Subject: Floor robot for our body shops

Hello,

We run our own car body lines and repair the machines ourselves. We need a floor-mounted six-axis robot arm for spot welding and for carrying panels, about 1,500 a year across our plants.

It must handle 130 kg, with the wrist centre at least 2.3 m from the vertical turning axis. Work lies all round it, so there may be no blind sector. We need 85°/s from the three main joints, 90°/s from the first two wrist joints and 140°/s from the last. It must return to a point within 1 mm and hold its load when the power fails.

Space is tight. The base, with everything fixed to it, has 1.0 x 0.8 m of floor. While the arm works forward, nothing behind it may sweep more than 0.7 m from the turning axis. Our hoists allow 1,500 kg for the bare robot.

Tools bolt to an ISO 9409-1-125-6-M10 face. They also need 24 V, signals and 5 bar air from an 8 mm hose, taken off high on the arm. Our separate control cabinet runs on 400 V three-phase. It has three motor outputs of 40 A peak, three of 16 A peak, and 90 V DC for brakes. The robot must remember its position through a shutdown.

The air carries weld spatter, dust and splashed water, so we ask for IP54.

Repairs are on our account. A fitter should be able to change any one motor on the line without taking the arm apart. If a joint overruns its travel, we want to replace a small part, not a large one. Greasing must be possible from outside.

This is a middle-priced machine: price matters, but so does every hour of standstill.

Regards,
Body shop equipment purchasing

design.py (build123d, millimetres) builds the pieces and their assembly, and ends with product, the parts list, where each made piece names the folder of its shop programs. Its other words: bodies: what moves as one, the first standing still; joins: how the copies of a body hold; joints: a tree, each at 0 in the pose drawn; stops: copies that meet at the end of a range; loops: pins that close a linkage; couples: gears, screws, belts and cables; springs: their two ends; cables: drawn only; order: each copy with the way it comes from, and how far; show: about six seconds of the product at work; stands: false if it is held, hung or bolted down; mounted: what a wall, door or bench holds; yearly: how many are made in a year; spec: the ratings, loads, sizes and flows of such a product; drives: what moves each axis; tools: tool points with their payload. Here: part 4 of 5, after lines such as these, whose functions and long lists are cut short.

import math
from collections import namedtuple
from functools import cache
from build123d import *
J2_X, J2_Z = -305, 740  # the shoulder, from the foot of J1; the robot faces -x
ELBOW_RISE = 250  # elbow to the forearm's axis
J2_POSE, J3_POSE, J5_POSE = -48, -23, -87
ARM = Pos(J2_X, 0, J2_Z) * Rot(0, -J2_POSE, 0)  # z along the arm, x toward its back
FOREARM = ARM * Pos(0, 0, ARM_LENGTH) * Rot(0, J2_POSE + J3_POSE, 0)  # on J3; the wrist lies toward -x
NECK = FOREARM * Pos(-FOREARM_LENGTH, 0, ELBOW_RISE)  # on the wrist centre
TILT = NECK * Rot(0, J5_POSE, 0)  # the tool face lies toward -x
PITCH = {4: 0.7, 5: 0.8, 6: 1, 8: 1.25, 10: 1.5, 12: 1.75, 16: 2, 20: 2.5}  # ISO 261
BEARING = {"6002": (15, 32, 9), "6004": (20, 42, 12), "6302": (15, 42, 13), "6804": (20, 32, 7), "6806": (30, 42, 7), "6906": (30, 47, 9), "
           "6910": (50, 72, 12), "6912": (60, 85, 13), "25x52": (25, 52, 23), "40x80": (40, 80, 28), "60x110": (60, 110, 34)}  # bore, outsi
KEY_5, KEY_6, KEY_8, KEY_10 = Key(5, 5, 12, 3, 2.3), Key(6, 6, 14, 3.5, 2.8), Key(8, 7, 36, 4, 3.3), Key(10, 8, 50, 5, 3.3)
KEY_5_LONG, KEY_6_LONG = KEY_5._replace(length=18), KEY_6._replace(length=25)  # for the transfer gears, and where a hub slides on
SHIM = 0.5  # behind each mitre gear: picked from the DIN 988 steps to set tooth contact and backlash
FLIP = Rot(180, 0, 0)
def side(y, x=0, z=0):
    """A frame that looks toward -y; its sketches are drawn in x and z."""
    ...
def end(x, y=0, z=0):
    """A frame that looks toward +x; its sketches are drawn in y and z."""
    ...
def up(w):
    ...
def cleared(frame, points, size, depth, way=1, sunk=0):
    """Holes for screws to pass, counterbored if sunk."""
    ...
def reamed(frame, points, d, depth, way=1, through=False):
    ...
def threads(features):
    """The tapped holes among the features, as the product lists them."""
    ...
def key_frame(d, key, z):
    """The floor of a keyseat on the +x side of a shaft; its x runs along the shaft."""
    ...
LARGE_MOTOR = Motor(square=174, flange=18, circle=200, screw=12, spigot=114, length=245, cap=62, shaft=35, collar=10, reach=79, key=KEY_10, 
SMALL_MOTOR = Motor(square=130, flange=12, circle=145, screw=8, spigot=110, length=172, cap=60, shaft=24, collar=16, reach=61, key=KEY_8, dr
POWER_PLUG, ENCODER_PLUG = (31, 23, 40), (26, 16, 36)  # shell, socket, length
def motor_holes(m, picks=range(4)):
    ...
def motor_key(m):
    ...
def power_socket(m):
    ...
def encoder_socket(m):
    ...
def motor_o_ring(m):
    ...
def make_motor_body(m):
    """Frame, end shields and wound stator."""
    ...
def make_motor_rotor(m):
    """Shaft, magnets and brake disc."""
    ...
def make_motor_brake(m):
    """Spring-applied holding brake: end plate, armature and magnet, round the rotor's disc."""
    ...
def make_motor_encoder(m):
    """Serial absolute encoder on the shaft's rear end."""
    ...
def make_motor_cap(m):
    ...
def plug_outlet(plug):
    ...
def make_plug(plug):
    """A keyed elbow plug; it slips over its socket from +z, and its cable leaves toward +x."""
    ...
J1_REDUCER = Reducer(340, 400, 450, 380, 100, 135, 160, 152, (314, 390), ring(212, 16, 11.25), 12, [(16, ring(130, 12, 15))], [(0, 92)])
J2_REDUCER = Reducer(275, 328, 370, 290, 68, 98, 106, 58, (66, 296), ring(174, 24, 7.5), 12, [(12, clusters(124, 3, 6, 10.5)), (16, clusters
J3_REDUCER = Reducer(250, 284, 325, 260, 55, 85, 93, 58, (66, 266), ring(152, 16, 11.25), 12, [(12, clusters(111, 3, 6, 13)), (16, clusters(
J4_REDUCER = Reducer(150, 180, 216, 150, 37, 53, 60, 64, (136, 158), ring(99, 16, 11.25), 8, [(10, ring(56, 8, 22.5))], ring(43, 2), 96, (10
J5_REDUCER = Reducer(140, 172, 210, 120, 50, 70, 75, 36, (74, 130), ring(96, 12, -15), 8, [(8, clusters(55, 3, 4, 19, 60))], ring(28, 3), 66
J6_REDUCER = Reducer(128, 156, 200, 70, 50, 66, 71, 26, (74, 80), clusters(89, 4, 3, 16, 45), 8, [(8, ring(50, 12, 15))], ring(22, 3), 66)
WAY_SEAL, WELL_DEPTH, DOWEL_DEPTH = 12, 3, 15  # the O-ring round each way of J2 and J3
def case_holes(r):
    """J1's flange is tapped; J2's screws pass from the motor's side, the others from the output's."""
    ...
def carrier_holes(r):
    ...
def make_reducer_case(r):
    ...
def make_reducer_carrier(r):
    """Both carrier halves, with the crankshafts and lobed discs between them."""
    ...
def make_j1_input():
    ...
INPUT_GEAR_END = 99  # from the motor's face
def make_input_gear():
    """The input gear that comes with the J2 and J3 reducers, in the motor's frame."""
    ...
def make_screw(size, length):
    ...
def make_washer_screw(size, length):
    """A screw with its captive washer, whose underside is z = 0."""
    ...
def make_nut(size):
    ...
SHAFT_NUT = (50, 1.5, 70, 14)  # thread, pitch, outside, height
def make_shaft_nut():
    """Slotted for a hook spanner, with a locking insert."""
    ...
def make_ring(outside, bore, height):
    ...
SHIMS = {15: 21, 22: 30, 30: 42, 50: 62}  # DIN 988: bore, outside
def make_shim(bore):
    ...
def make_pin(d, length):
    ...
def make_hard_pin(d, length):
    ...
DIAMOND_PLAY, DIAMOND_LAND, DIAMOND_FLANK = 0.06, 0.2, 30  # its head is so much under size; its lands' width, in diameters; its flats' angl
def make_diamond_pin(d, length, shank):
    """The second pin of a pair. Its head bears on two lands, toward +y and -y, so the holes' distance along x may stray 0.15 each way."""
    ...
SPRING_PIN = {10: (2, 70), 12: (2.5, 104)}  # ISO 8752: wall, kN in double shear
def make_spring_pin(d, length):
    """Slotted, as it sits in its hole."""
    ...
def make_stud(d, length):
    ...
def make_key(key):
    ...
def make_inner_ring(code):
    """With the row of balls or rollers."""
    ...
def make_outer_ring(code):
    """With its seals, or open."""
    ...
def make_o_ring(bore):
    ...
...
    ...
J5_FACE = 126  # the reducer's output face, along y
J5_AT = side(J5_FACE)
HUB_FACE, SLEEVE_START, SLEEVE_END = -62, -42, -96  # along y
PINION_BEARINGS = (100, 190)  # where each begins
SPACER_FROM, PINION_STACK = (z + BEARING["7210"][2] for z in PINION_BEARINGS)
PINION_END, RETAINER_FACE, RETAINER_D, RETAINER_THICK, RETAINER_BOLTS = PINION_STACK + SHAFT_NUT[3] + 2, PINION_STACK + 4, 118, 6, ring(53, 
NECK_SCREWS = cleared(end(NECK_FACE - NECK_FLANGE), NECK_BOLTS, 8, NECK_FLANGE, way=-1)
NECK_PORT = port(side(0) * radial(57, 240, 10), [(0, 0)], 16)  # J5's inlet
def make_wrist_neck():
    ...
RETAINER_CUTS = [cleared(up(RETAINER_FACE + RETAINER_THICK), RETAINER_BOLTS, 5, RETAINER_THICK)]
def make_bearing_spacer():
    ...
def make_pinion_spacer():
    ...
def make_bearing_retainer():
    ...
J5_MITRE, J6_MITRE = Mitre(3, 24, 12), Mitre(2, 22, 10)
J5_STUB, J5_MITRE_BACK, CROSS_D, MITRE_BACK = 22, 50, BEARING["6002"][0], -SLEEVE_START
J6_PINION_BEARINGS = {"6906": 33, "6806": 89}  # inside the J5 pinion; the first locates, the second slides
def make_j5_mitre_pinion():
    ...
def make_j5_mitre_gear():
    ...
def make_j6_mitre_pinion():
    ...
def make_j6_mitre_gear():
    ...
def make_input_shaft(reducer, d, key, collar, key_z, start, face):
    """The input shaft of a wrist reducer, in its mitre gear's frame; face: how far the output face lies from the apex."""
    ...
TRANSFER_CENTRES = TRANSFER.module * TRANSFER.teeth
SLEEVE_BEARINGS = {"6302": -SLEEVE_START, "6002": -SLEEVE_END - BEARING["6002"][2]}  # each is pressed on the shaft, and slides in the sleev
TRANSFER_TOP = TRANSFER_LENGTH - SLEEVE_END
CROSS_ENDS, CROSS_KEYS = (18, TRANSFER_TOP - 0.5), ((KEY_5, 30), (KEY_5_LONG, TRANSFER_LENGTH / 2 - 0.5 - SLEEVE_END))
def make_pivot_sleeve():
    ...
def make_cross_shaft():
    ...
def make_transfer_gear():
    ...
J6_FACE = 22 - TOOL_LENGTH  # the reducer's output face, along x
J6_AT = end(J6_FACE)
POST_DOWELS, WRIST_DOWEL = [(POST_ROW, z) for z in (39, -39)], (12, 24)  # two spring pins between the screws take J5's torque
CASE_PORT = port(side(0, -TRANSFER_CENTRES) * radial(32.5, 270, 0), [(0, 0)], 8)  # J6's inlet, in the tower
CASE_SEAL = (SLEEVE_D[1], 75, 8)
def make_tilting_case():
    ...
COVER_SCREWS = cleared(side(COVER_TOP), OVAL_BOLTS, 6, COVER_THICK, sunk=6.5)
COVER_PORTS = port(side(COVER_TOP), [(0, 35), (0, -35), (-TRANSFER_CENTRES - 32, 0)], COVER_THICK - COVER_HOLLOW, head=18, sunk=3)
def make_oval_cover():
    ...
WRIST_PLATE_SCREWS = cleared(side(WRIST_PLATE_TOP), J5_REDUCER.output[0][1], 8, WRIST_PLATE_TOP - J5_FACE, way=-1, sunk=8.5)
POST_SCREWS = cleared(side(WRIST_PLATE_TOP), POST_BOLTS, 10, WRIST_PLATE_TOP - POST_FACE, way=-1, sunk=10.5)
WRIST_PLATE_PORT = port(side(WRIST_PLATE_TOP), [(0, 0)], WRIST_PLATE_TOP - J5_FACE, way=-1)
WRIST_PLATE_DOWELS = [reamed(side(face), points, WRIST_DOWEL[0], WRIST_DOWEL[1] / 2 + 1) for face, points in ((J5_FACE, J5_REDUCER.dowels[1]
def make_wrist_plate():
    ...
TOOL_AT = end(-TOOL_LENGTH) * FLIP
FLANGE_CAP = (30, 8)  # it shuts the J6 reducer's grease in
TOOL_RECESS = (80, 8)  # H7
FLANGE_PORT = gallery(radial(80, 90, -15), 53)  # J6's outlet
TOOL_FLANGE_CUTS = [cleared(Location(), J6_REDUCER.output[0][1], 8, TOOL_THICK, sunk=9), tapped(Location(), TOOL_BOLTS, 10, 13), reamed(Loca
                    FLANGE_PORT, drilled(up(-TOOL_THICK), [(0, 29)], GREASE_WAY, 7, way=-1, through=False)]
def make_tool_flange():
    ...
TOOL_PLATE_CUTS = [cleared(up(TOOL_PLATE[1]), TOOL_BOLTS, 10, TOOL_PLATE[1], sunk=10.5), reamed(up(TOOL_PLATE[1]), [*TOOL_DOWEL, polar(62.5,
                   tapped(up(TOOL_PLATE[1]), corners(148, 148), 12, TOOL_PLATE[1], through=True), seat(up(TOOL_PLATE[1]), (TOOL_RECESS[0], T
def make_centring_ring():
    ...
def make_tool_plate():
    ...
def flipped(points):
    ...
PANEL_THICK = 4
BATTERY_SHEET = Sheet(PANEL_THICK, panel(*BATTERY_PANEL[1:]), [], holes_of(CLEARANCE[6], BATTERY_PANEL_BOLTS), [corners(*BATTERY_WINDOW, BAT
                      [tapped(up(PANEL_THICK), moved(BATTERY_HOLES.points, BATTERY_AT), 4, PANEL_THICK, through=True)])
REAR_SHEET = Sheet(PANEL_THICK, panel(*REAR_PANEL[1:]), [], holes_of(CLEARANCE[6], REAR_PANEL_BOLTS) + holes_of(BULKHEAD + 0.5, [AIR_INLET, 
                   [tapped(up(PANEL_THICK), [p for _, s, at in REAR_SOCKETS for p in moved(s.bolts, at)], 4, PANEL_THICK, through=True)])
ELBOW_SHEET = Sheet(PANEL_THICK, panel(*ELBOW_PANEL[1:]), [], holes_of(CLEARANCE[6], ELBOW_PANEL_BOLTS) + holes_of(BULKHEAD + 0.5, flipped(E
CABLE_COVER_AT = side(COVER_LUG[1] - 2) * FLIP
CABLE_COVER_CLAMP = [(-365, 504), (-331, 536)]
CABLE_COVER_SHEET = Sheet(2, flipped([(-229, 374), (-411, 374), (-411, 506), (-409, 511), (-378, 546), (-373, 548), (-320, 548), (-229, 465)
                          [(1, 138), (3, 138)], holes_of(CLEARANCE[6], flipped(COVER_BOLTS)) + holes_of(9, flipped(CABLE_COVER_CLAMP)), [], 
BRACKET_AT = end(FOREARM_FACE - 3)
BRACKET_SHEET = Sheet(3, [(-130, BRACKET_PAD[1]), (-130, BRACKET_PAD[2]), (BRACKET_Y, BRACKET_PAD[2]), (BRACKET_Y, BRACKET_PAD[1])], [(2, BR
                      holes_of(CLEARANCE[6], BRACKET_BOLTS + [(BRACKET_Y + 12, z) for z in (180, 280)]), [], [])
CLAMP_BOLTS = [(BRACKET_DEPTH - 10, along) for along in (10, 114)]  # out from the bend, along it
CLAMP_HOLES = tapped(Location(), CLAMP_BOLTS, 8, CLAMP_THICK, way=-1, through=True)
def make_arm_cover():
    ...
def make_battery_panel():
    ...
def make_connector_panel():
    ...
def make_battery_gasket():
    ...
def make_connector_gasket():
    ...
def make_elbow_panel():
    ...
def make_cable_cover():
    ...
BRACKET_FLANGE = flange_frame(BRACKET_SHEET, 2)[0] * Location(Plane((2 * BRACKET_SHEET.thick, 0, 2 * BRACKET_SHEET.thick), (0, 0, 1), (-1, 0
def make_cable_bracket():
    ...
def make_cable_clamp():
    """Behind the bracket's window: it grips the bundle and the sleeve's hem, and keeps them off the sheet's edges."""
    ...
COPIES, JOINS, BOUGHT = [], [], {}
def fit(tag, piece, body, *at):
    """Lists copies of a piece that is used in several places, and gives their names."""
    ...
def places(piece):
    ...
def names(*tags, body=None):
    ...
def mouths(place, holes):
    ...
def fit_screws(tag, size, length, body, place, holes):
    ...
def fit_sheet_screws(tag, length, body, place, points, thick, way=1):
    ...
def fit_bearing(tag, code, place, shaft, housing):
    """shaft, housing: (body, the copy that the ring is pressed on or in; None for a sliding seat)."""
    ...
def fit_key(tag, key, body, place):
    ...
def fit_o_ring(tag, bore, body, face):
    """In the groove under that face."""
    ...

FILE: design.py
def fit_shim(tag, bore, body, face):
    """Under that face."""
    outside = SHIMS[bore]
    BOUGHT[f"Shim {bore}"] = {"bought": f"shim ring DIN988 {bore} x {outside} x {SHIM}", "material": "mild steel S235", "finish": "bright steel", "grams": round(0.0062 * (outside**2 - bore**2) * SHIM, 1)}
    fit(tag, f"Shim {bore}", body, face * up(-SHIM))


def fit_clip(tag, bundle, body, place):
    BOUGHT[f"Harness clip {bundle}"] = {"bought": f"rubber-lined P-clip DIN3016-1 {bundle} x {CLIP_BAND}", "material": "mild steel S235", "finish": "zinc steel", "grams": round(1.3 * bundle)}
    fit(tag, f"Harness clip {bundle}", body, place)


def fit_bulkheads(tag, piece, body, panel_at, points):
    fit(tag, piece, body, *[panel_at * Pos(*p, PANEL_THICK) for p in points])
    fit(f"{tag} nuts", "Locknut", body, *[panel_at * Pos(*p) * FLIP for p in points])


def toward_point(frame, point):
    """The frame, turned about its z until its x looks at the point."""
    local = Plane(frame).to_local_coords(point)
    return frame * Rot(0, 0, math.degrees(math.atan2(local.Y, local.X)))


def fit_pin_pair(tag, d, length, body, place, holes, sunk, seat_copy, hard=False):
    """A round dowel that locates, and a diamond pin that only clocks; one that is sunk by its whole length goes in head first."""
    first, second = mouths(place, holes)
    fit_dowels(tag, d, length, body, place, holes._replace(points=holes.points[:1]), sunk, seat_copy, hard)
    piece = f"Diamond pin {d}x{length}"
    BOUGHT[piece] = {"bought": f"diamond dowel pin, hardened and ground, shank {d} r6, head {d - DIAMOND_PLAY:g}, {length} long", "material": "bearing steel 100Cr6", "finish": "bright steel", "grams": round(0.0052 * d**2 * length)}
    JOINS.append([*fit(tag, piece, body, toward_point(second, first.position) * (up(length - sunk) * FLIP if sunk >= length else up(-sunk))), seat_copy, "press"])


def fit_spring_pins(tag, d, length, body, place, holes, sunk, seat_copy):
    """They give to the scatter between holes that are reamed apart, and on a carrier leave the centring to its pilot; their slots look at the pattern's middle, square to the load."""
    piece, at = f"Spring pin {d}x{length}", mouths(place, holes)
    centre = sum((m.position for m in at), Vector()) / len(at)
    BOUGHT[piece] = {"bought": f"slotted spring pin ISO8752 {d} x {length}, heavy duty, {SPRING_PIN[d][1]} kN in double shear", "material": "spring steel", "finish": "blackened steel", "grams": round(0.004 * d**2 * length)}
    JOINS.extend([name, seat_copy, "press"] for name in fit(tag, piece, body, *[toward_point(m, centre) * up(-sunk) for m in at]))


def fit_dowels(tag, d, length, body, place, holes, sunk, seat_copy, hard=False):
    hardened = {"bought": f"hardened dowel pin DIN6325 {d} m6 x {length}, 60 HRC", "material": "bearing steel 100Cr6", "finish": "bright steel", "grams": round(0.0062 * d**2 * length)}
    BOUGHT[f"Dowel {d}x{length}"] = hardened if hard else {"bought": f"ISO2338 {d}x{length}"}
    JOINS.extend([name, seat_copy, "press"] for name in fit(tag, f"Dowel {d}x{length}", body, *[m * up(-sunk) for m in mouths(place, holes)]))


# ---------------------------------------------------------------- motors
J1_TURN = meshed(J1_MOTOR_WAY, J1_WHEEL.teeth, J1_PINION.teeth)
MOTORS = {  # size, the body that carries it, its place, how its body and its shaft are turned, where its two plugs point
    "J1": (LARGE_MOTOR, "turret", J1_MOTOR_AT, 0, J1_TURN, (270, 180)),
    "J2": (LARGE_MOTOR, "turret", MOTOR_PLATE_AT * up(MOTOR_PLATE_HEIGHT), 90, 0, (180, 180)),
    "J3": (LARGE_MOTOR, "forearm", FOREARM * J3_MOTOR_AT, 270, 0, (0, 0)),
    **{j: (SMALL_MOTOR, "forearm", FOREARM * WRIST_MOTOR_AT[j], WRIST_MOTOR_TURN[j], meshed(way, *WRIST_TEETH[j]), {"J4": (270, 180), "J5": (180, 180), "J6": (90, 180)}[j])
       for j, way in WRIST_MOTOR_WAYS.items()},
}
ROTOR, OUTLET = {}, {}
for joint, (m, body, face, turn, shaft_turn, plug_turns) in MOTORS.items():
    size, case = "Large" if m is LARGE_MOTOR else "Small", face * Rot(0, 0, turn)
    ROTOR[joint] = face * Rot(0, 0, shaft_turn)
    for piece in ("body", "brake", "encoder", "cap"):
        fit(f"{joint} motor", f"{size} motor {piece}", body, case)
    fit(f"{joint} motor", f"{size} motor rotor", f"{joint} rotor", ROTOR[joint])
    fit_o_ring(f"{joint} motor seal", motor_o_ring(m), body, case * FLIP)
    fit_key(f"{joint} motor key", m.key, f"{joint} rotor", ROTOR[joint] * motor_key(m))
    fit_screws(f"{joint} motor screws", m.screw, 40 if m is LARGE_MOTOR else 25, body, face, motor_holes(m, WRIST_MOTOR_BOLTS.get(joint, range(4))))
    for kind, plug, socket, part, plug_turn in (("Power", POWER_PLUG, power_socket(m), 0, plug_turns[0]), ("Encoder", ENCODER_PLUG, encoder_socket(m), 3, plug_turns[1])):
        place = case * socket * Rot(0, 0, plug_turn)
        JOINS.append([*fit(f"{joint} {kind} plug", f"{kind} plug", body, place), names(f"{joint} motor")[part], "press"])
        OUTLET[joint, kind] = place * plug_outlet(plug)

J1_PINION_AT = ROTOR["J1"] * up(J1_PINION_Z - J1_MOTOR_Z)
J1_WASHER, WRIST_WASHER, CROSS_WASHER = (44, 13.5, 4), (28, 9, 3), (18, 5.5, 2)  # ISO 7094
fit("J1 pinion washer", "Washer M12", "J1 rotor", J1_PINION_AT * up(J1_PINION_RECESS - J1_WASHER[2]))
fit_screws("J1 draw screw", 12, 50, "J1 rotor", J1_PINION_AT, cleared(up(J1_PINION_RECESS - J1_WASHER[2]), [(0, 0)], 12, 1, way=-1))
for joint in ("J2", "J3"):
    fit_screws(f"{joint} draw screw", 12, 45, f"{joint} rotor", ROTOR[joint], cleared(up(-INPUT_GEAR_END), [(0, 0)], 12, 1, way=-1))
for joint in WRIST_MOTOR_WAYS:
    washer = ROTOR[joint] * up(PINION_ENDS[0] - WRIST_WASHER[2])
    fit(f"{joint} pinion washer", "Washer M8", f"{joint} rotor", washer)
    fit_screws(f"{joint} draw screw", 8, 20, f"{joint} rotor", washer, cleared(Location(), [(0, 0)], 8, 1, way=-1))

# ---------------------------------------------------------------- reducers
REDUCERS = {  # size; body and place of the case; body and place of the carrier
    "J1": (J1_REDUCER, "turret", J1_AT, "base", J1_AT),
    "J2": (J2_REDUCER, "turret", J2_AT, "arm", ARM * J2_OUTPUT),
    "J3": (J3_REDUCER, "forearm", FOREARM * J3_AT, "arm", ARM * J3_OUTPUT),
    "J4": (J4_REDUCER, "forearm", NECK * J4_AT, "neck", NECK * J4_AT),
    "J5": (J5_REDUCER, "neck", NECK * J5_AT, "tilt", TILT * J5_AT),
    "J6": (J6_REDUCER, "tilt", TILT * J6_AT, "flange", TILT * J6_AT),
}
for joint, (r, case_body, case, carrier_body, carrier) in REDUCERS.items():
    fit_o_ring(f"{joint} output seal", r.seals[0], carrier_body, carrier * FLIP)
    fit_o_ring(f"{joint} flange seal", r.seals[1], case_body, case * up(r.high))

for joint in ("J2", "J3"):
    r, *_, carrier = REDUCERS[joint]
    for way in r.ways:
        fit_o_ring(f"{joint} way seals", WAY_SEAL, "arm", carrier * Pos(*way) * FLIP)
for joint, length in (("J3", 55), ("J4", 30), ("J5", 40), ("J6", 30)):
    r, body, case = REDUCERS[joint][:3]
    fit_screws(f"{joint} case screws", r.screw, length, body, case, case_holes(r))

# ---------------------------------------------------------------- base and turret
HOME = Location()
DOG_AT = Pos(DOG_X, 0, DOG_Z)
BATTERY_PANEL_AT, REAR_PANEL_AT = (frame * up(GASKET_SQUEEZED) for frame, _, _ in (BATTERY_PANEL, REAR_PANEL))
BATTERY_BOX_AT = BATTERY_PANEL_AT * Pos(*BATTERY_AT, PANEL_THICK)
PIVOT_CAP_AT = side(PLATE_OUT - 2, J2_X, J2_Z)
TRUNNION_CAPS = [side(INNER_EAR + EAR_THICK, *TRUNNION) * FLIP, side(OUTER_EAR - EAR_THICK, *TRUNNION)]
fit_dowels("dog pin", *DOG_PIN, "base", HOME, DOG_PIN_HOLE, DOG_PIN[1], "Base-1", hard=True)
fit_pin_pair("tab dowels", *TAB_DOWEL, "turret", HOME, TAB_DOWEL_HOLES, RING_RIM[2] - TAB_Z, "Turntable-1", hard=True)
fit_screws("tab screws", 10, 45, "turret", HOME, TAB_SCREWS)
fit("floor plugs", "Grease plug", "base", *mouths(HOME, BASE_HOLDS))
DOG_BUFFERS = {way: fit(f"dog buffer {way}", "Dog buffer", "base", Pos(PEG_X, way * DOG_ROOM, DOG_BUFFER_Z) * Rot(90 * way, 0, 0))[0] for way in (1, -1)}
fit_clip("base clip", RISER_BUNDLE, "base", BASE_CLIP_AT)
fit_screws("base clip screw", 8, 16, "base", BASE_CLIP_AT, CLIP_HOLE)
fit("hose fitting", "Hose fitting", "base", *mouths(HOME, J1_INLET))
fit("dog shim", "Shim ring", "base", DOG_AT * up(DOG_HEIGHT + 0.2))
fit_screws("J1 carrier screws", 16, 130, "base", J1_AT, carrier_holes(J1_REDUCER)[0])
fit_sheet_screws("battery panel screws", 16, "base", BATTERY_PANEL_AT, BATTERY_PANEL_BOLTS, PANEL_THICK)
fit_sheet_screws("connector panel screws", 16, "base", REAR_PANEL_AT, REAR_PANEL_BOLTS, PANEL_THICK)
fit_screws("battery box screws", 4, 14, "base", BATTERY_BOX_AT, BATTERY_HOLES)
for piece, socket, at in REAR_SOCKETS:
    fit("base sockets", piece, "base", REAR_PANEL_AT * Pos(*at, PANEL_THICK))
    fit_screws("socket screws", 4, 10, "base", REAR_PANEL_AT * Pos(*at, PANEL_THICK), socket_holes(socket))
fit_screws("earth screw", 6, 12, "base", HOME, EARTH_HOLE)
fit_bulkheads("air inlet", "Air union", "base", REAR_PANEL_AT, [AIR_INLET])
fit_bulkheads("grease inlet", "Grease union", "base", REAR_PANEL_AT, [GREASE_INLET])
fit_screws("centre gear screws", 8, 40, "centre gear", CENTRE_GEAR_AT, CENTRE_GEAR_CUTS[0])
fit_screws("ring screws", 12, 55, "turret", HOME, RING_SCREWS)
fit_pin_pair("turret dowels", 16, 40, "turret", HOME, RING_CUTS[-1], 20, "Turntable-1")
fit_o_ring("deck seal", DECK_GROOVE.bore, "turret", DECK_GROOVE.frame)
fit_screws("turret screws", 16, 50, "turret", HOME, TURRET_SCREWS)
fit_screws("riser clamp screws", 8, 25, "turret", up(TURRET_DOME[1]), RISER_CLAMP_HOLES)
fit_screws("J2 case screws", 12, 80, "turret", MOTOR_PLATE_AT, MOTOR_PLATE_SCREWS)
fit_pin_pair("plate dowels", 16, 40, "turret", HOME, reamed(up(SHELF_Z[1]), PLATE_DOWELS, 16, 20), 24, "Turret-1")
fit_screws("plate screws", 16, 50, "turret", HOME, PLATE_SCREWS)
fit_screws("pivot cap screws", 12, 35, "turret", PIVOT_CAP_AT, PIVOT_CAP_CUTS[0])
fit_sheet_screws("cable cover screws", 12, "turret", CABLE_COVER_AT, flipped(COVER_BOLTS), CABLE_COVER_SHEET.thick, way=-1)
COVER_CLIP_AT = CABLE_COVER_AT * Pos(*flipped(CABLE_COVER_CLAMP)[0], CABLE_COVER_SHEET.thick)
fit_clip("cover clip", BUNDLE, "turret", COVER_CLIP_AT)
fit_screws("cover clip screw", 8, 16, "turret", COVER_CLIP_AT, cleared(up(-CABLE_COVER_SHEET.thick), [(0, 0)], 8, 1, way=-1))
fit("cover clip nut", "Nut M8", "turret", COVER_CLIP_AT * up(CLIP_LUG))
for k, (which, cap) in enumerate(zip(("inner", "outer"), TRUNNION_CAPS)):
    fit_screws(f"{which} cap screws", 8, 30, "turret", cap, TRUNNION_CAP_CUTS[0])
    fit_bearing(f"{which} trunnion bearing", "40x80", cap * up(-TRUNNION_REACH - BEARING["40x80"][2]), ("turret", None), ("balancer", "Balancer pot-1"))
    fit(f"buffer {k + 1}", "Buffer", "turret", STOP_FRAMES[k])

# ---------------------------------------------------------------- lower arm and balancer
ARM_COVER_AT = ARM * side(ARM_SIDE + ARM_RECESS)
EYE_AT = BALANCER * Pos(-BALANCER_SPAN, 0, 0) * side(0)
ROD_AT, PISTON_AT = BALANCER * end(EYE_FOOT - BALANCER_SPAN), BALANCER * end(PISTON_X)
for tag, screws, lengths in (("J2 output screws", J2_SCREWS, (60, 65)), ("J3 output screws", J3_SCREWS, (45, 50))):
    for holes, size, length in zip(screws, (12, 16), lengths):
        fit_screws(tag, size, length, "arm", ARM, holes)
fit_sheet_screws("arm cover screws", 12, "arm", ARM_COVER_AT, ARM_COVER_BOLTS, ARM_COVER_THICK)
for frame in ARM_CLIPS:
    fit_clip("arm clips", BUNDLE, "arm", ARM * frame)
    fit_screws("arm clip screws", 8, 16, "arm", ARM * frame, CLIP_HOLE)
fit_bearing("fork bearing", "60x110", ARM * side(FORK_OUT + BEARING["60x110"][2]), ("turret", None), ("arm", "Lower arm-1"))
fit_bearing("eye bearing", "25x52", EYE_AT * up(-BEARING["25x52"][2] / 2), ("arm", None), ("rod", "Rod eye-1"))
fit_screws("crank pin screws", 5, 16, "arm", ARM * side(FORK_OUT, CRANK), CRANK_PIN_CUTS[0])
for k, turn in enumerate((HOME, FLIP), 1):
    fit(f"eye spacer {k}", "Eye spacer", "arm", EYE_AT * turn * up(BEARING["25x52"][2] / 2))
fit_screws("piston screw", ROD_STUD, 50, "rod", PISTON_AT, cleared(up(PISTON_THICK - PISTON_SUNK), [(0, 0)], ROD_STUD, 1))
fit("tie rods", "Tie rod", "balancer", *[BALANCER * end(POT_FRONT + TIE_THREAD - TIE_LENGTH, *p) for p in TIE_POINTS])
fit("tie nuts", "Nut M16", "balancer", *[BALANCER * end(LID_FRONT, *p) * FLIP for p in TIE_POINTS])
fit("bush nipple", "Grease nipple", "balancer", *mouths(BALANCER, LID_PORT))  # it rises clear of the turret's wall as the arm leans forward
fit("breathers", "Breather", "balancer", *mouths(BALANCER, POT_VENTS))

# ---------------------------------------------------------------- forearm
TUBE_AT = NECK * end(TUBE_FRONT)
ELBOW_PANEL_AT = FOREARM * ELBOW_PANEL[0] * FLIP
BRACKET_FLANGE_AT = FOREARM * BRACKET_AT * BRACKET_FLANGE
fit_pin_pair("forearm dowels", 10, 30, "forearm", FOREARM, reamed(end(FOREARM_FACE, 0, ELBOW_RISE), FOREARM_DOWELS, 10, 18, way=-1), 16, "Elbow housing-1")
fit("forearm screws", "Washer screw M12x45", "forearm", *mouths(TUBE_AT, TUBE_SCREWS))
fit_screws("stop block screws", 16, 80, "forearm", FOREARM * BLOCK_AT, BLOCK_SCREWS)
fit_sheet_screws("elbow panel screws", 16, "forearm", ELBOW_PANEL_AT, ELBOW_PANEL_BOLTS, ELBOW_SHEET.thick)
fit_sheet_screws("bracket screws", 12, "forearm", FOREARM * BRACKET_AT, BRACKET_BOLTS, BRACKET_SHEET.thick, way=-1)
fit_bulkheads("tool sockets", "Tool socket", "forearm", ELBOW_PANEL_AT, flipped(ELBOW_SOCKETS[:2]))
fit_bulkheads("air outlet", "Air union", "forearm", ELBOW_PANEL_AT, flipped(ELBOW_SOCKETS[2:]))
fit_screws("clamp screws", 8, 16, "forearm", BRACKET_FLANGE_AT, cleared(HOME, CLAMP_BOLTS, 8, BRACKET_SHEET.thick, way=-1))
fit_bearing("J4 rear bearing", "6010", TUBE_AT * up(TUBE_LENGTH - BEARING["6010"][2]), ("J4 shaft", "J4 shaft-1"), ("forearm", "Forearm-1"))
fit_bearing("J4 front bearing", "6010", TUBE_AT * up(J4_BEARING_Z), ("J4 shaft", "J4 shaft-1"), ("forearm", None))
for which, place in (("rear", up(TUBE_LENGTH - SEAL_FLOOR)), ("front", up(J4_BEARING_Z + SEAL_FLOOR) * FLIP)):
    JOINS.append([*fit(f"J4 {which} seal", "J4 lip seal", "forearm", TUBE_AT * place), "Forearm-1", "press"])
fit_bearing("J5 rear bearing", "6910", SHAFT_AXIS * up(WHEEL["J4"].high - BEARING["6910"][2]), ("J5 shaft", "J5 wheel-1"), ("J4 shaft", "J4 wheel-1"))
fit_bearing("J6 rear bearing", "6004", SHAFT_AXIS * up(WHEEL["J5"].high - BEARING["6004"][2]), ("J6 shaft", "J6 shaft-1"), ("J5 shaft", "J5 wheel-1"))
fit_bearing("J6 tail bearing", "6804", SHAFT_AXIS * up(STACK_END), ("J6 shaft", "J6 shaft-1"), ("forearm", None))
fit_o_ring("forearm seal", TUBE_GROOVE.bore, "forearm", TUBE_AT * TUBE_GROOVE.frame)
for joint, shaft in SHAFTS.items():
    for which, (key, z) in zip(("front", "rear"), shaft.keys):
        fit_key(f"{joint} {which} key", key, f"{joint} shaft", SHAFT_AXIS * key_frame(shaft.d, key, z))

# ---------------------------------------------------------------- wrist
ADAPTER_AT, MITRE_AT = NECK * end(NECK_FACE), NECK * end(0)
J5_INPUT_AT = NECK * side(0) * FLIP * Rot(0, 0, 180 / J5_MITRE.teeth)
FIRST_TURN = 180 / J6_MITRE.teeth + J5_POSE
SECOND_TURN = meshed(180, TRANSFER.teeth, TRANSFER.teeth, FIRST_TURN)
CROSS_AT = [TILT * side(0) * Rot(0, 0, FIRST_TURN), TILT * side(0, -TRANSFER_CENTRES) * Rot(0, 0, SECOND_TURN)]
J6_INPUT_AT = TILT * Location(Plane((-TRANSFER_CENTRES, 0, 0), (0, -1, 0), (-1, 0, 0))) * Rot(0, 0, 180 / J6_MITRE.teeth + 180 - SECOND_TURN)
J5_INPUT = (J5_REDUCER, J5_STUB, KEY_6, J5_MITRE_BACK, 40, 30, J5_FACE)
J6_INPUT = (J6_REDUCER, CROSS_D, KEY_5, MITRE_BACK, CROSS_KEYS[0][1], CROSS_ENDS[0], -J6_FACE - TRANSFER_CENTRES)
TOOL = TILT * TOOL_AT
fit_screws("adapter screws", 10, 40, "neck", ADAPTER_AT, ADAPTER_CUTS[0])
fit_spring_pins("adapter dowels", ADAPTER_DOWELS.d, 30, "neck", ADAPTER_AT, ADAPTER_DOWELS, ADAPTER_DOWELS.depth + DOWEL_DEPTH - 1, "J4 adapter-1")
fit_o_ring("wrist seal", WRIST_GROOVE.bore, "neck", ADAPTER_AT * WRIST_GROOVE.frame)
fit_screws("neck screws", 8, 30, "neck", NECK, NECK_SCREWS)
for k, z in enumerate(PINION_BEARINGS, 1):
    fit_bearing(f"J5 pinion bearing {k}", "7210", MITRE_AT * up(z), ("J5 shaft", "J5 mitre pinion-1"), ("neck", "Wrist neck-1"))
fit_screws("retainer screws", 5, 16, "neck", MITRE_AT, RETAINER_CUTS[0])
for code, z in J6_PINION_BEARINGS.items():
    fit_bearing(f"J6 pinion {code}", code, MITRE_AT * up(z), ("J6 shaft", "J6 mitre pinion-1"), ("J5 shaft", "J5 mitre pinion-1" if code == "6906" else None))
for tag, bore, body, face in (("J5 pinion shim", 50, "J5 shaft", MITRE_AT * up(PINION_BEARINGS[0])), ("J6 pinion shim", 30, "J6 shaft", MITRE_AT * up(J6_PINION_BEARINGS["6906"])),
                              ("J5 input shim", J5_STUB, "J5 input", J5_INPUT_AT * up(J5_MITRE_BACK)), ("J6 input shim", CROSS_D, "J6 input", J6_INPUT_AT * up(MITRE_BACK)),
                              *[(f"cross {k} shim", CROSS_D, f"cross shaft {k}", cross * up(MITRE_BACK)) for k, cross in enumerate(CROSS_AT, 1)]):
    fit_shim(tag, bore, body, face)
for k, (cross, housing) in enumerate(zip(CROSS_AT, ("neck", "tilt")), 1):
    for code, z in SLEEVE_BEARINGS.items():
        fit_bearing(f"cross {k} {code}", code, cross * up(z), (f"cross shaft {k}", f"Cross shaft-{k}"), (housing, None))
    fit(f"cross {k} washer", "Washer M5", f"cross shaft {k}", cross * up(TRANSFER_TOP))
    fit_screws(f"cross {k} screw", 5, 12, f"cross shaft {k}", cross, cleared(up(TRANSFER_TOP + CROSS_WASHER[2]), [(0, 0)], 5, 1))
    for which, (key, z) in zip(("inner", "outer"), CROSS_KEYS):
        fit_key(f"cross {k} {which} key", key, f"cross shaft {k}", cross * key_frame(CROSS_D, key, z))
fit_key("J5 input key", KEY_6, "J5 input", J5_INPUT_AT * key_frame(J5_STUB, KEY_6, J5_INPUT[4]))
fit_key("J6 input key", KEY_5, "J6 input", J6_INPUT_AT * key_frame(CROSS_D, KEY_5, J6_INPUT[4]))
fit_bearing("case bearing", "6912", TILT * side(SLEEVE_END + BEARING["6912"][2]), ("neck", None), ("tilt", "Tilting case-1"))
fit_screws("oval cover screws", 6, 20, "tilt", TILT, COVER_SCREWS)
fit_screws("wrist plate screws", 8, 25, "tilt", TILT, WRIST_PLATE_SCREWS)
fit_screws("post screws", 10, 30, "tilt", TILT, POST_SCREWS)
for holes in WRIST_PLATE_DOWELS:
    fit_spring_pins("wrist plate dowels", *WRIST_DOWEL, "tilt", TILT, holes, WRIST_DOWEL[1] / 2, "Wrist plate-1")
fit_screws("tool flange screws", 8, 25, "flange", TOOL, TOOL_FLANGE_CUTS[0])
fit_dowels("tool dowel", 10, 20, "flange", TOOL, TOOL_FLANGE_CUTS[2], 10, "Tool flange-1")
fit_screws("tool plate screws", 10, 20, "flange", TOOL, TOOL_PLATE_CUTS[0])

# ---------------------------------------------------------------- grease: each room has an inlet and an outlet; on the wrist a plug stands in for the nipple between services
GREASE = [("Grease plug", "turret", HOME, J1_OUTLET),  # J1, which is fed from the base's rear panel
          ("Grease nipple", "turret", MOTOR_PLATE_AT, J2_INLET), ("Grease plug", "arm", ARM, J2_PORTS), ("Grease plug", "turret", MOTOR_PLATE_AT, J2_HOLD),  # J2
          ("Grease nipple", "balancer", BALANCER, POT_PORT),  # the guide ring
          ("Grease nipple", "forearm", FOREARM, ELBOW_PORTS[1]), ("Grease plug", "arm", ARM, J3_PORTS),  # J3
          ("Grease nipple", "forearm", FOREARM, ELBOW_PORTS[2]), ("Grease plug", "forearm", FOREARM, ELBOW_PORTS[0]),  # the wrist's wheels
          ("Grease plug", "forearm", TUBE_AT, TUBE_PORT), ("Grease plug", "neck", ADAPTER_AT, ADAPTER_PORT),  # J4
          ("Grease plug", "neck", NECK, NECK_PORT), ("Grease plug", "tilt", TILT, WRIST_PLATE_PORT),  # J5
          ("Grease plug", "tilt", TILT, COVER_PORTS),  # the transfer gears
          ("Grease plug", "tilt", TILT, CASE_PORT), ("Grease plug", "flange", TOOL, FLANGE_PORT)]  # J6
for k, (piece, body, place, holes) in enumerate(GREASE):
    fit(f"grease {k}", piece, body, *mouths(place, holes))


if __name__ == "__main__":
    assembly = Compound(children=[
        HOME * make_base(),  # Base-1

        DOG_AT * make_stop_dog(),  # Stop dog-1
        J1_AT * make_cable_tube(),  # Cable tube-1
        BATTERY_PANEL_AT * make_battery_panel(),  # Battery panel-1
        BATTERY_PANEL[0] * make_battery_gasket(),  # Battery gasket-1
        BATTERY_BOX_AT * make_battery_box(),  # Battery box-1
        REAR_PANEL_AT * make_connector_panel(),  # Connector panel-1
        REAR_PANEL[0] * make_connector_gasket(),  # Connector gasket-1
        J1_AT * make_reducer_carrier(J1_REDUCER),  # J1 reducer carrier-1
        J1_AT * make_reducer_case(J1_REDUCER),  # J1 reducer case-1
        J1_AT * make_j1_input(),  # J1 reducer input-1
        CENTRE_GEAR_AT * make_centre_gear(),  # Centre gear-1
        HOME * make_turntable(),  # Turntable-1
        up(TAB_Z) * make_stop_tab(),  # Stop tab-1
        HOME * make_turret(),  # Turret-1
        up(GEAR_ROOM[1] + J1_SEAL[2]) * FLIP * make_lip_seal(*J1_SEAL),  # J1 lip seal-1
        J1_PINION_AT * make_j1_pinion(),  # J1 pinion-1
        up(TURRET_DOME[1]) * make_riser_clamp(),  # Riser clamp-1
        J2_AT * make_reducer_case(J2_REDUCER),  # J2 reducer case-1
        ARM * J2_OUTPUT * make_reducer_carrier(J2_REDUCER),  # J2 reducer carrier-1
        ROTOR["J2"] * make_input_gear(),  # J2 reducer input-1
        MOTOR_PLATE_AT * make_motor_plate(),  # Motor plate-1
        HOME * make_side_plate(),  # Side plate-1
        PIVOT_CAP_AT * make_pivot_cap(),  # Pivot cap-1
        *[place * make_trunnion_cap() for place in TRUNNION_CAPS],  # Trunnion cap
        CABLE_COVER_AT * make_cable_cover(),  # Cable cover-1
        ARM * make_lower_arm(),  # Lower arm-1
        ARM_COVER_AT * make_arm_cover(),  # Arm cover-1
        ARM * side(FORK_OUT, CRANK) * make_crank_pin(),  # Crank pin-1
        BALANCER * make_balancer_pot(),  # Balancer pot-1
        BALANCER * end(CAN_FRONT) * make_balancer_tube(),  # Balancer tube-1
        BALANCER * make_balancer_lid(),  # Balancer lid-1
        BALANCER * end(LID_NOSE) * make_rod_bush(),  # Rod bush-1
        BALANCER * end(LID_NOSE + WIPER[2]) * FLIP * make_lip_seal(*WIPER),  # Rod wiper-1
        BALANCER * end(SPRING_X["Outer"]) * make_spring(SPRINGS["Outer"]),  # Outer spring-1
        BALANCER * end(SPRING_X["Middle"]) * make_spring(SPRINGS["Middle"]),  # Middle spring-1
        BALANCER * end(SPRING_X["Inner"]) * make_spring(SPRINGS["Inner"]),  # Inner spring-1
        ROD_AT * make_balancer_rod(),  # Balancer rod-1
        ROD_AT * up(29) * make_stud(ROD_STUD, 50),  # Rod stud-1
        EYE_AT * make_rod_eye(),  # Rod eye-1
        PISTON_AT * make_piston(),  # Piston-1
        PISTON_AT * make_guide_ring(),  # Guide ring-1
        ARM * J3_OUTPUT * make_reducer_carrier(J3_REDUCER),  # J3 reducer carrier-1
        FOREARM * J3_AT * make_reducer_case(J3_REDUCER),  # J3 reducer case-1
        ROTOR["J3"] * make_input_gear(),  # J3 reducer input-1
        FOREARM * make_elbow_housing(),  # Elbow housing-1
        FOREARM * BLOCK_AT * make_stop_block(),  # Stop block-1
        ELBOW_PANEL_AT * make_elbow_panel(),  # Elbow panel-1
        FOREARM * BRACKET_AT * make_cable_bracket(),  # Cable bracket-1
        BRACKET_FLANGE_AT * up(BRACKET_SHEET.thick) * make_cable_clamp(),  # Cable clamp-1
        TUBE_AT * make_forearm(),  # Forearm-1
        ROTOR["J4"] * make_end_pinion(),  # End pinion-1
        ROTOR["J5"] * make_middle_pinion(),  # Middle pinion-1
        ROTOR["J6"] * make_j6_pinion(),  # J6 pinion-1
        SHAFT_AXIS * make_j4_wheel(),  # J4 wheel-1
        SHAFT_AXIS * make_j5_wheel(),  # J5 wheel-1
        SHAFT_AXIS * make_j6_wheel(),  # J6 wheel-1
        SHAFT_AXIS * make_j4_shaft(),  # J4 shaft-1
        SHAFT_AXIS * make_j5_shaft(),  # J5 shaft-1
        SHAFT_AXIS * make_j6_shaft(),  # J6 shaft-1
        NECK * J4_AT * make_reducer_case(J4_REDUCER),  # J4 reducer case-1
        NECK * J4_AT * make_reducer_carrier(J4_REDUCER),  # J4 reducer carrier-1
        NECK * J4_AT * make_j4_input(),  # J4 reducer input-1
        ADAPTER_AT * make_j4_adapter(),  # J4 adapter-1
        NECK * make_wrist_neck(),  # Wrist neck-1
        MITRE_AT * make_bearing_spacer(),  # Bearing spacer-1
        MITRE_AT * make_pinion_spacer(),  # Pinion spacer-1
        MITRE_AT * make_bearing_retainer(),  # Bearing retainer-1
        MITRE_AT * up(PINION_STACK) * make_shaft_nut(),  # Shaft nut-1
        MITRE_AT * make_j5_mitre_pinion(),  # J5 mitre pinion-1
        MITRE_AT * make_j6_mitre_pinion(),  # J6 mitre pinion-1
        J5_INPUT_AT * make_j5_mitre_gear(),  # J5 mitre gear-1
        J5_INPUT_AT * make_input_shaft(*J5_INPUT),  # J5 reducer input-1
        NECK * J5_AT * make_reducer_case(J5_REDUCER),  # J5 reducer case-1
        TILT * J5_AT * make_reducer_carrier(J5_REDUCER),  # J5 reducer carrier-1
        *[place * make_pivot_sleeve() for place in CROSS_AT],  # Pivot sleeve
        *[place * make_cross_shaft() for place in CROSS_AT],  # Cross shaft
        *[place * up(-SLEEVE_END) * make_transfer_gear() for place in CROSS_AT],  # Transfer gear
        *[place * make_j6_mitre_gear() for place in (*CROSS_AT, J6_INPUT_AT)],  # J6 mitre gear
        TILT * make_tilting_case(),  # Tilting case-1
        TILT * side(SLEEVE_END + BEARING["6912"][2] + CASE_SEAL[2] + 1) * make_lip_seal(*CASE_SEAL),  # J5 lip seal-1
        TILT * make_oval_cover(),  # Oval cover-1
        TILT * make_wrist_plate(),  # Wrist plate-1
        J6_INPUT_AT * make_input_shaft(*J6_INPUT),  # J6 reducer input-1
        TILT * J6_AT * make_reducer_case(J6_REDUCER),  # J6 reducer case-1
        TILT * J6_AT * make_reducer_carrier(J6_REDUCER),  # J6 reducer carrier-1
        TOOL * make_tool_flange(),  # Tool flange-1
        TOOL * up(-TOOL_RECESS[1] - 1) * FLIP * make_sealing_cap(*FLANGE_CAP),  # Sealing cap-1
        TOOL * make_tool_plate(),  # Tool plate-1
        TOOL * make_centring_ring(),  # Centring ring-1
        *[place * make_motor_body(LARGE_MOTOR) for place in places("Large motor body")],  # Large motor body
        *[place * make_motor_brake(LARGE_MOTOR) for place in places("Large motor brake")],  # Large motor brake
        *[place * make_motor_encoder(LARGE_MOTOR) for place in places("Large motor encoder")],  # Large motor encoder
        *[place * make_motor_cap(LARGE_MOTOR) for place in places("Large motor cap")],  # Large motor cap
        *[place * make_motor_rotor(LARGE_MOTOR) for place in places("Large motor rotor")],  # Large motor rotor
        *[place * make_motor_body(SMALL_MOTOR) for place in places("Small motor body")],  # Small motor body
        *[place * make_motor_brake(SMALL_MOTOR) for place in places("Small motor brake")],  # Small motor brake
        *[place * make_motor_encoder(SMALL_MOTOR) for place in places("Small motor encoder")],  # Small motor encoder
        *[place * make_motor_cap(SMALL_MOTOR) for place in places("Small motor cap")],  # Small motor cap
        *[place * make_motor_rotor(SMALL_MOTOR) for place in places("Small motor rotor")],  # Small motor rotor
        *[place * make_plug(POWER_PLUG) for place in places("Power plug")],  # Power plug
        *[place * make_plug(ENCODER_PLUG) for place in places("Encoder plug")],  # Encoder plug
        *[place * make_ring(*J1_WASHER) for place in places("Washer M12")],  # Washer M12
        *[place * make_ring(*WRIST_WASHER) for place in places("Washer M8")],  # Washer M8
        *[place * make_ring(*DOG_SHIM) for place in places("Shim ring")],  # Shim ring
        *[place * make_ring(*CROSS_WASHER) for place in places("Washer M5")],  # Washer M5
        *[place * make_shim(15) for place in places("Shim 15")],  # Shim 15
        *[place * make_shim(22) for place in places("Shim 22")],  # Shim 22
        *[place * make_shim(30) for place in places("Shim 30")],  # Shim 30
        *[place * make_shim(50) for place in places("Shim 50")],  # Shim 50
        *[place * make_socket(BASE_SOCKET) for place in places("Base socket")],  # Base socket
        *[place * make_socket(SIGNAL_SOCKET) for place in places("Signal socket")],  # Signal socket
        *[place * make_grease_union() for place in places("Grease union")],  # Grease union
        *[place * make_hose_fitting() for place in places("Hose fitting")],  # Hose fitting
        *[place * make_clip(BUNDLE) for place in places("Harness clip 35")],  # Harness clip 35
        *[place * make_clip(RISER_BUNDLE) for place in places("Harness clip 43")],  # Harness clip 43
        *[place * make_lip_seal(*SHAFT_SEAL) for place in places("J4 lip seal")],  # J4 lip seal
        *[place * make_air_union() for place in places("Air union")],  # Air union
        *[place * make_locknut() for place in places("Locknut")],  # Locknut
        *[place * make_buffer(BUFFER) for place in places("Buffer")],  # Buffer
        *[place * make_buffer(DOG_BUFFER) for place in places("Dog buffer")],  # Dog buffer
        *[place * make_breather() for place in places("Breather")],  # Breather
        *[place * make_eye_spacer() for place in places("Eye spacer")],  # Eye spacer
        *[place * make_tie_rod() for place in places("Tie rod")],  # Tie rod
        *[place * make_nut(8) for place in places("Nut M8")],  # Nut M8
        *[place * make_nut(16) for place in places("Nut M16")],  # Nut M16
        *[place * make_tool_socket() for place in places("Tool socket")],  # Tool socket
        *[place * make_grease_nipple() for place in places("Grease nipple")],  # Grease nipple
        *[place * make_grease_plug() for place in places("Grease plug")],  # Grease plug
        *[place * make_inner_ring("6002") for place in places("Bearing 6002 inner")],  # Bearing 6002 inner
        *[place * make_outer_ring("6002") for place in places("Bearing 6002 outer")],  # Bearing 6002 outer
        *[place * make_inner_ring("6004") for place in places("Bearing 6004 inner")],  # Bearing 6004 inner
        *[place * make_outer_ring("6004") for place in places("Bearing 6004 outer")],  # Bearing 6004 outer
        *[place * make_inner_ring("6010") for place in places("Bearing 6010 inner")],  # Bearing 6010 inner
        *[place * make_outer_ring("6010") for place in places("Bearing 6010 outer")],  # Bearing 6010 outer
        *[place * make_inner_ring("7210") for place in places("Bearing 7210 inner")],  # Bearing 7210 inner
        *[place * make_outer_ring("7210") for place in places("Bearing 7210 outer")],  # Bearing 7210 outer
        *[place * make_inner_ring("6302") for place in places("Bearing 6302 inner")],  # Bearing 6302 inner
        *[place * make_outer_ring("6302") for place in places("Bearing 6302 outer")],  # Bearing 6302 outer
        *[place * make_inner_ring("6804") for place in places("Bearing 6804 inner")],  # Bearing 6804 inner
        *[place * make_outer_ring("6804") for place in places("Bearing 6804 outer")],  # Bearing 6804 outer
        *[place * make_inner_ring("6806") for place in places("Bearing 6806 inner")],  # Bearing 6806 inner
        *[place * make_outer_ring("6806") for place in places("Bearing 6806 outer")],  # Bearing 6806 outer
        *[place * make_inner_ring("6906") for place in places("Bearing 6906 inner")],  # Bearing 6906 inner
        *[place * make_outer_ring("6906") for place in places("Bearing 6906 outer")],  # Bearing 6906 outer
        *[place * make_inner_ring("6910") for place in places("Bearing 6910 inner")],  # Bearing 6910 inner
        *[place * make_outer_ring("6910") for place in places("Bearing 6910 outer")],  # Bearing 6910 outer
        *[place * make_inner_ring("6912") for place in places("Bearing 6912 inner")],  # Bearing 6912 inner
        *[place * make_outer_ring("6912") for place in places("Bearing 6912 outer")],  # Bearing 6912 outer
        *[place * make_inner_ring("25x52") for place in places("Bearing 25x52 inner")],  # Bearing 25x52 inner
        *[place * make_outer_ring("25x52") for place in places("Bearing 25x52 outer")],  # Bearing 25x52 outer
        *[place * make_inner_ring("40x80") for place in places("Bearing 40x80 inner")],  # Bearing 40x80 inner
        *[place * make_outer_ring("40x80") for place in places("Bearing 40x80 outer")],  # Bearing 40x80 outer
        *[place * make_inner_ring("60x110") for place in places("Bearing 60x110 inner")],  # Bearing 60x110 inner
        *[place * make_outer_ring("60x110") for place in places("Bearing 60x110 outer")],  # Bearing 60x110 outer
        *[place * make_o_ring(12) for place in places("O-ring 12")],  # O-ring 12
        *[place * make_o_ring(66) for place in places("O-ring 66")],  # O-ring 66
        *[place * make_o_ring(74) for place in places("O-ring 74")],  # O-ring 74
        *[place * make_o_ring(80) for place in places("O-ring 80")],  # O-ring 80
        *[place * make_o_ring(116) for place in places("O-ring 116")],  # O-ring 116
        *[place * make_o_ring(120) for place in places("O-ring 120")],  # O-ring 120
        *[place * make_o_ring(130) for place in places("O-ring 130")],  # O-ring 130
        *[place * make_o_ring(136) for place in places("O-ring 136")],  # O-ring 136
        *[place * make_o_ring(144) for place in places("O-ring 144")],  # O-ring 144
        *[place * make_o_ring(158) for place in places("O-ring 158")],  # O-ring 158
        *[place * make_o_ring(266) for place in places("O-ring 266")],  # O-ring 266
        *[place * make_o_ring(296) for place in places("O-ring 296")],  # O-ring 296
        *[place * make_o_ring(314) for place in places("O-ring 314")],  # O-ring 314
        *[place * make_o_ring(390) for place in places("O-ring 390")],  # O-ring 390
        *[place * make_key(KEY_5) for place in places("Key 5x12")],  # Key 5x12
        *[place * make_key(KEY_5_LONG) for place in places("Key 5x18")],  # Key 5x18
        *[place * make_key(KEY_6_LONG) for place in places("Key 6x25")],  # Key 6x25
        *[place * make_key(KEY_6) for place in places("Key 6x14")],  # Key 6x14
        *[place * make_key(KEY_8) for place in places("Key 8x36")],  # Key 8x36
        *[place * make_key(KEY_10) for place in places("Key 10x50")],  # Key 10x50
        *[place * make_pin(10, 20) for place in places("Dowel 10x20")],  # Dowel 10x20
        *[place * make_pin(10, 30) for place in places("Dowel 10x30")],  # Dowel 10x30
        *[place * make_pin(16, 40) for place in places("Dowel 16x40")],  # Dowel 16x40
        *[place * make_hard_pin(*TAB_DOWEL) for place in places("Dowel 16x45")],  # Dowel 16x45
        *[place * make_hard_pin(*DOG_PIN) for place in places("Dowel 20x100")],  # Dowel 20x100
        *[place * make_diamond_pin(10, 30, 15) for place in places("Diamond pin 10x30")],  # Diamond pin 10x30
        *[place * make_diamond_pin(16, 40, 20) for place in places("Diamond pin 16x40")],  # Diamond pin 16x40
        *[place * make_diamond_pin(*TAB_DOWEL, 30) for place in places("Diamond pin 16x45")],  # Diamond pin 16x45
        *[place * make_spring_pin(10, 30) for place in places("Spring pin 10x30")],  # Spring pin 10x30
        *[place * make_spring_pin(*WRIST_DOWEL) for place in places("Spring pin 12x24")],  # Spring pin 12x24
        *[place * make_screw(4, 10) for place in places("Screw M4x10")],  # Screw M4x10
        *[place * make_screw(4, 14) for place in places("Screw M4x14")],  # Screw M4x14
        *[place * make_screw(5, 12) for place in places("Screw M5x12")],  # Screw M5x12
        *[place * make_screw(5, 16) for place in places("Screw M5x16")],  # Screw M5x16
        *[place * make_screw(6, 12) for place in places("Screw M6x12")],  # Screw M6x12
        *[place * make_screw(6, 16) for place in places("Screw M6x16")],  # Screw M6x16
        *[place * make_screw(6, 20) for place in places("Screw M6x20")],  # Screw M6x20
        *[place * make_screw(8, 16) for place in places("Screw M8x16")],  # Screw M8x16
        *[place * make_screw(8, 20) for place in places("Screw M8x20")],  # Screw M8x20
        *[place * make_screw(8, 25) for place in places("Screw M8x25")],  # Screw M8x25
        *[place * make_screw(8, 30) for place in places("Screw M8x30")],  # Screw M8x30
        *[place * make_screw(8, 40) for place in places("Screw M8x40")],  # Screw M8x40
        *[place * make_screw(10, 20) for place in places("Screw M10x20")],  # Screw M10x20
        *[place * make_screw(10, 30) for place in places("Screw M10x30")],  # Screw M10x30
        *[place * make_screw(10, 40) for place in places("Screw M10x40")],  # Screw M10x40
        *[place * make_screw(10, 45) for place in places("Screw M10x45")],  # Screw M10x45
        *[place * make_screw(12, 35) for place in places("Screw M12x35")],  # Screw M12x35
        *[place * make_screw(12, 40) for place in places("Screw M12x40")],  # Screw M12x40
        *[place * make_screw(12, 45) for place in places("Screw M12x45")],  # Screw M12x45
        *[place * make_screw(12, 50) for place in places("Screw M12x50")],  # Screw M12x50
        *[place * make_screw(12, 55) for place in places("Screw M12x55")],  # Screw M12x55
        *[place * make_screw(12, 60) for place in places("Screw M12x60")],  # Screw M12x60
        *[place * make_screw(12, 80) for place in places("Screw M12x80")],  # Screw M12x80
        *[place * make_screw(16, 50) for place in places("Screw M16x50")],  # Screw M16x50
        *[place * make_screw(16, 65) for place in places("Screw M16x65")],  # Screw M16x65
        *[place * make_screw(16, 80) for place in places("Screw M16x80")],  # Screw M16x80
        *[place * make_screw(16, 130) for place in places("Screw M16x130")],  # Screw M16x130
        *[place * make_screw(20, 50) for place in places("Screw M20x50")],  # Screw M20x50
        *[place * make_washer_screw(12, FOREARM_SCREW) for place in places("Washer screw M12x45")],  # Washer screw M12x45
    ])

# ================================================================ the product
YELLOW, GREY, BLACK = "#f0c000 paint", "#3a3a3c paint", "#18181a paint"
GEAR_STEEL, RATED = "case-hardening steel 16MnCr5", {LARGE_MOTOR: (24, 75), SMALL_MOTOR: (9.5, 30)}  # N m of the motors, rated and peak


def made(name, material, finish, **more):
    return {name: {"folder": name.lower().replace(" ", "_"), "material": material, "finish": finish, **more}}


def unit(name, bought, material, finish, grams, **more):
    return {name: {"bought": bought, "material": material, "finish": finish, "grams": grams, **more}}


def male(d, pitch, start, stop):
    return {"male": True, "d": d, "pitch": pitch, "from": [0, 0, start], "to": [0, 0, stop]}


PIECES = {  # the A356 castings leave the foundry hardened to T6
    **made("Base", "cast iron", GREY), **made("Stop dog", "alloy steel 42CrMo4", "blackened steel"), **made("Stop tab", "structural steel S355", YELLOW), **made("Cable tube", "steel C45", "bright steel"),
    **made("Battery panel", "steel DC01", GREY, threads=threads(BATTERY_SHEET.taps)), **made("Connector panel", "steel DC01", GREY, threads=threads(REAR_SHEET.taps)),
    **made("Battery gasket", "rubber NBR", "black rubber"), **made("Connector gasket", "rubber NBR", "black rubber"),
    **made("Centre gear", GEAR_STEEL, "bright steel"), **made("J1 pinion", GEAR_STEEL, "bright steel"),
    **made("Turntable", "ductile iron", YELLOW), **made("Turret", "ductile iron", YELLOW), **made("Side plate", "ductile iron", YELLOW), **made("Motor plate", "cast iron", YELLOW),
    **made("Pivot cap", "steel C45", "blackened steel"), **made("Trunnion cap", "steel C45", "blackened steel"), **made("Cable cover", "steel DC01", YELLOW),
    **made("Lower arm", "ductile iron", YELLOW), **made("Arm cover", "steel DC01", YELLOW), **made("Crank pin", "alloy steel 42CrMo4", "bright steel"), **made("Eye spacer", "steel C45", "blackened steel"),
    **made("Balancer pot", "ductile iron", YELLOW, threads=threads(POT_CUTS)), **made("Balancer lid", "ductile iron", YELLOW), **made("Balancer tube", "structural steel S355", YELLOW),
    **made("Tie rod", "steel C45", "zinc steel", threads=[male(TIE_D, PITCH[TIE_D], 0, TIE_THREADS[0]), male(TIE_D, PITCH[TIE_D], TIE_LENGTH, TIE_LENGTH - TIE_THREADS[1])]),
    **made("Rod bush", "phosphor bronze", "bronze"), **made("Balancer rod", "hardened shaft steel", "chrome"), **made("Rod eye", "steel C45", "blackened steel"),
    **made("Piston", "steel C45", "bright steel"), **made("Guide ring", "phosphor bronze", "bronze"),
    **made("Outer spring", "spring steel", "blackened steel"), **made("Middle spring", "spring steel", "blackened steel"), **made("Inner spring", "spring steel", "blackened steel"),
    **made("Elbow housing", "aluminium A356", YELLOW), **made("Stop block", "steel C45", YELLOW), **made("Elbow panel", "steel DC01", YELLOW), **made("Cable bracket", "steel DC01", YELLOW), **made("Forearm", "aluminium A356", YELLOW),
    **made("End pinion", GEAR_STEEL, "bright steel"), **made("Middle pinion", GEAR_STEEL, "bright steel"), **made("J6 pinion", GEAR_STEEL, "bright steel"),
    **{name: entry for j in SHAFTS for name, entry in {**made(f"{j} wheel", GEAR_STEEL, "bright steel"), **made(f"{j} shaft", "alloy steel 42CrMo4", "bright steel")}.items()},
    **made("J4 adapter", "steel C45", YELLOW), **made("Wrist neck", "ductile iron", YELLOW), **made("Tilting case", "ductile iron", YELLOW),
    **made("Oval cover", "aluminium A356", YELLOW), **made("Wrist plate", "ductile iron", YELLOW),
    **made("Bearing spacer", "steel C45", "bright steel"), **made("Pinion spacer", "steel C45", "bright steel"), **made("Bearing retainer", "steel C45", "bright steel"),
    **made("Pivot sleeve", "steel C45", "bright steel"), **made("Cross shaft", "alloy steel 42CrMo4", "bright steel"), **made("Transfer gear", GEAR_STEEL, "bright steel"),
    **made("Tool flange", "steel C45", "blackened steel"), **made("Tool plate", "steel C45", "blackened steel"), **made("Centring ring", "steel C45", "blackened steel"),
    **unit("J5 mitre pinion", "mitre gear module 3, 24 teeth, long threaded hub, carburised and lapped", GEAR_STEEL, "bright steel", 1850, threads=[male(*SHAFT_NUT[:2], PINION_END, PINION_STACK - 1)]),

    **unit("Shaft nut", "self-locking slotted shaft nut GUK M50x1.5", "steel C45", "zinc steel", 170, threads=[male(*SHAFT_NUT[:2], 0, SHAFT_NUT[3]) | {"male": False}]),
    **unit("J5 mitre gear", "mitre gear module 3, 24 teeth, bore 22, carburised and lapped", GEAR_STEEL, "bright steel", 330),
    **unit("J6 mitre pinion", "mitre gear module 2, 22 teeth, long hub, carburised and lapped", GEAR_STEEL, "bright steel", 580),
    **unit("J6 mitre gear", "mitre gear module 2, 22 teeth, bore 15, carburised and lapped", GEAR_STEEL, "bright steel", 120),
    **unit("J1 lip seal", "rotary shaft seal 100 x 120 x 12, type A, nbr", "rubber NBR", "black rubber", 90),
    **unit("J4 lip seal", "rotary shaft seal 50 x 72 x 8, type A, nbr", "rubber NBR", "black rubber", 35),
    **unit("J5 lip seal", "rotary shaft seal 60 x 75 x 8, type A, nbr", "rubber NBR", "black rubber", 30),
    **unit("Sealing cap", "sealing cap 30 x 8, nbr on steel", "rubber NBR", "black rubber", 10),
    **unit("Rod wiper", "rod wiper seal 45 x 55 x 7, nbr in a steel case", "rubber NBR", "black rubber", 15),
    **unit("Breather", "flush breather plug M12 with sintered bronze filter, hexagon socket 6", "brass C360", "brass", 7, threads=[male(12, PITCH[12], 0, -10)]),
    **unit("Cable clamp", "split cable clamp plate with rubber insert, grips 32 to 36", "PA6-GF30", "black plastic", 130, threads=threads([CLAMP_HOLES])),
    **unit("Riser clamp", "split cable entry plate with a rubber strain-relief insert, grips 40 to 44", "PA6-GF30", "black plastic", 190),
    **unit("Battery box", "gasketed battery box with four D cells, 6 V, and fuse 1 A", "ABS", "black plastic", 750),
    **unit("Base socket", "rectangular connector size 24 B, gasketed bulkhead housing with crimp modules, 9 poles 40 A, 30 poles 16 A and earth, 500 V", "aluminium A380", "grey paint", 360),
    **unit("Signal socket", "rectangular connector size 16 B, gasketed bulkhead housing with crimp insert, 72 poles and earth, 250 V 10 A", "aluminium A380", "grey paint", 260),
    **unit("Tool socket", "circular panel socket M20x1.5, 12 poles, 24 V 2 A, back potted round its cable", "brass C360", "nickel", 60, threads=[male(BULKHEAD, BULKHEAD_PITCH, 0, -BULKHEAD_LENGTH)]),
    **unit("Air union", "push-in bulkhead union M20x1.5 for 8 mm air hose, 10 bar", "brass C360", "nickel", 55, threads=[male(BULKHEAD, BULKHEAD_PITCH, 0, -BULKHEAD_LENGTH)]),
    **unit("Grease union", "bulkhead union M20x1.5 with lubricating fitting, for 8 mm hose", "brass C360", "nickel", 60, threads=[male(BULKHEAD, BULKHEAD_PITCH, 0, -BULKHEAD_LENGTH)]),
    **unit("Hose fitting", "straight stud fitting M10x1 for 8 mm grease hose", "brass C360", "nickel", 20, threads=[male(10, 1, 0, -8)]),
    **unit("Locknut", "gland locknut M20x1.5, 24 across flats", "brass C360", "nickel", 6, threads=[male(BULKHEAD, BULKHEAD_PITCH, 0, LOCKNUT) | {"male": False}]),
    **unit("Power plug", "circular elbow plug, 6 poles, 500 V 46 A", "aluminium A380", BLACK, 110), **unit("Encoder plug", "circular elbow plug, 10 poles, 5 V", "aluminium A380", BLACK, 50),
    **unit("Buffer", "urethane stop buffer 44 x 20 with stud M10", "rubber", "black rubber", 70, threads=[male(BUFFER[2], PITCH[BUFFER[2]], 0, -BUFFER[3])]),
    **unit("Dog buffer", "urethane stop buffer 16 x 8 with stud M6", "rubber", "black rubber", 6, threads=[male(DOG_BUFFER[2], PITCH[DOG_BUFFER[2]], 0, -DOG_BUFFER[3])]),
    **unit("Grease plug", "taper screw plug DIN906 M10x1, steel, hexagon socket 5", "mild steel S235", "blackened steel", 4, threads=[male(10, 1, 0, -8)]),
    **unit("Grease nipple", "straight lubricating fitting M10x1 with ball check, DIN 71412 A", "mild steel S235", "zinc steel", 6, threads=[male(10, 1, 0, -5.5)]),
    **unit("Washer M12", "washer ISO7094 M12, 13.5 x 44 x 4", "mild steel S235", "zinc steel", 43), **unit("Washer M8", "washer ISO7094 M8, 9 x 28 x 3", "mild steel S235", "zinc steel", 13),
    **unit("Shim ring", "shim ring DIN988 20 x 28 x 2", "mild steel S235", "bright steel", 5),
    **unit("Washer M5", "washer ISO7094 M5, 5.5 x 18 x 2", "mild steel S235", "zinc steel", 4),
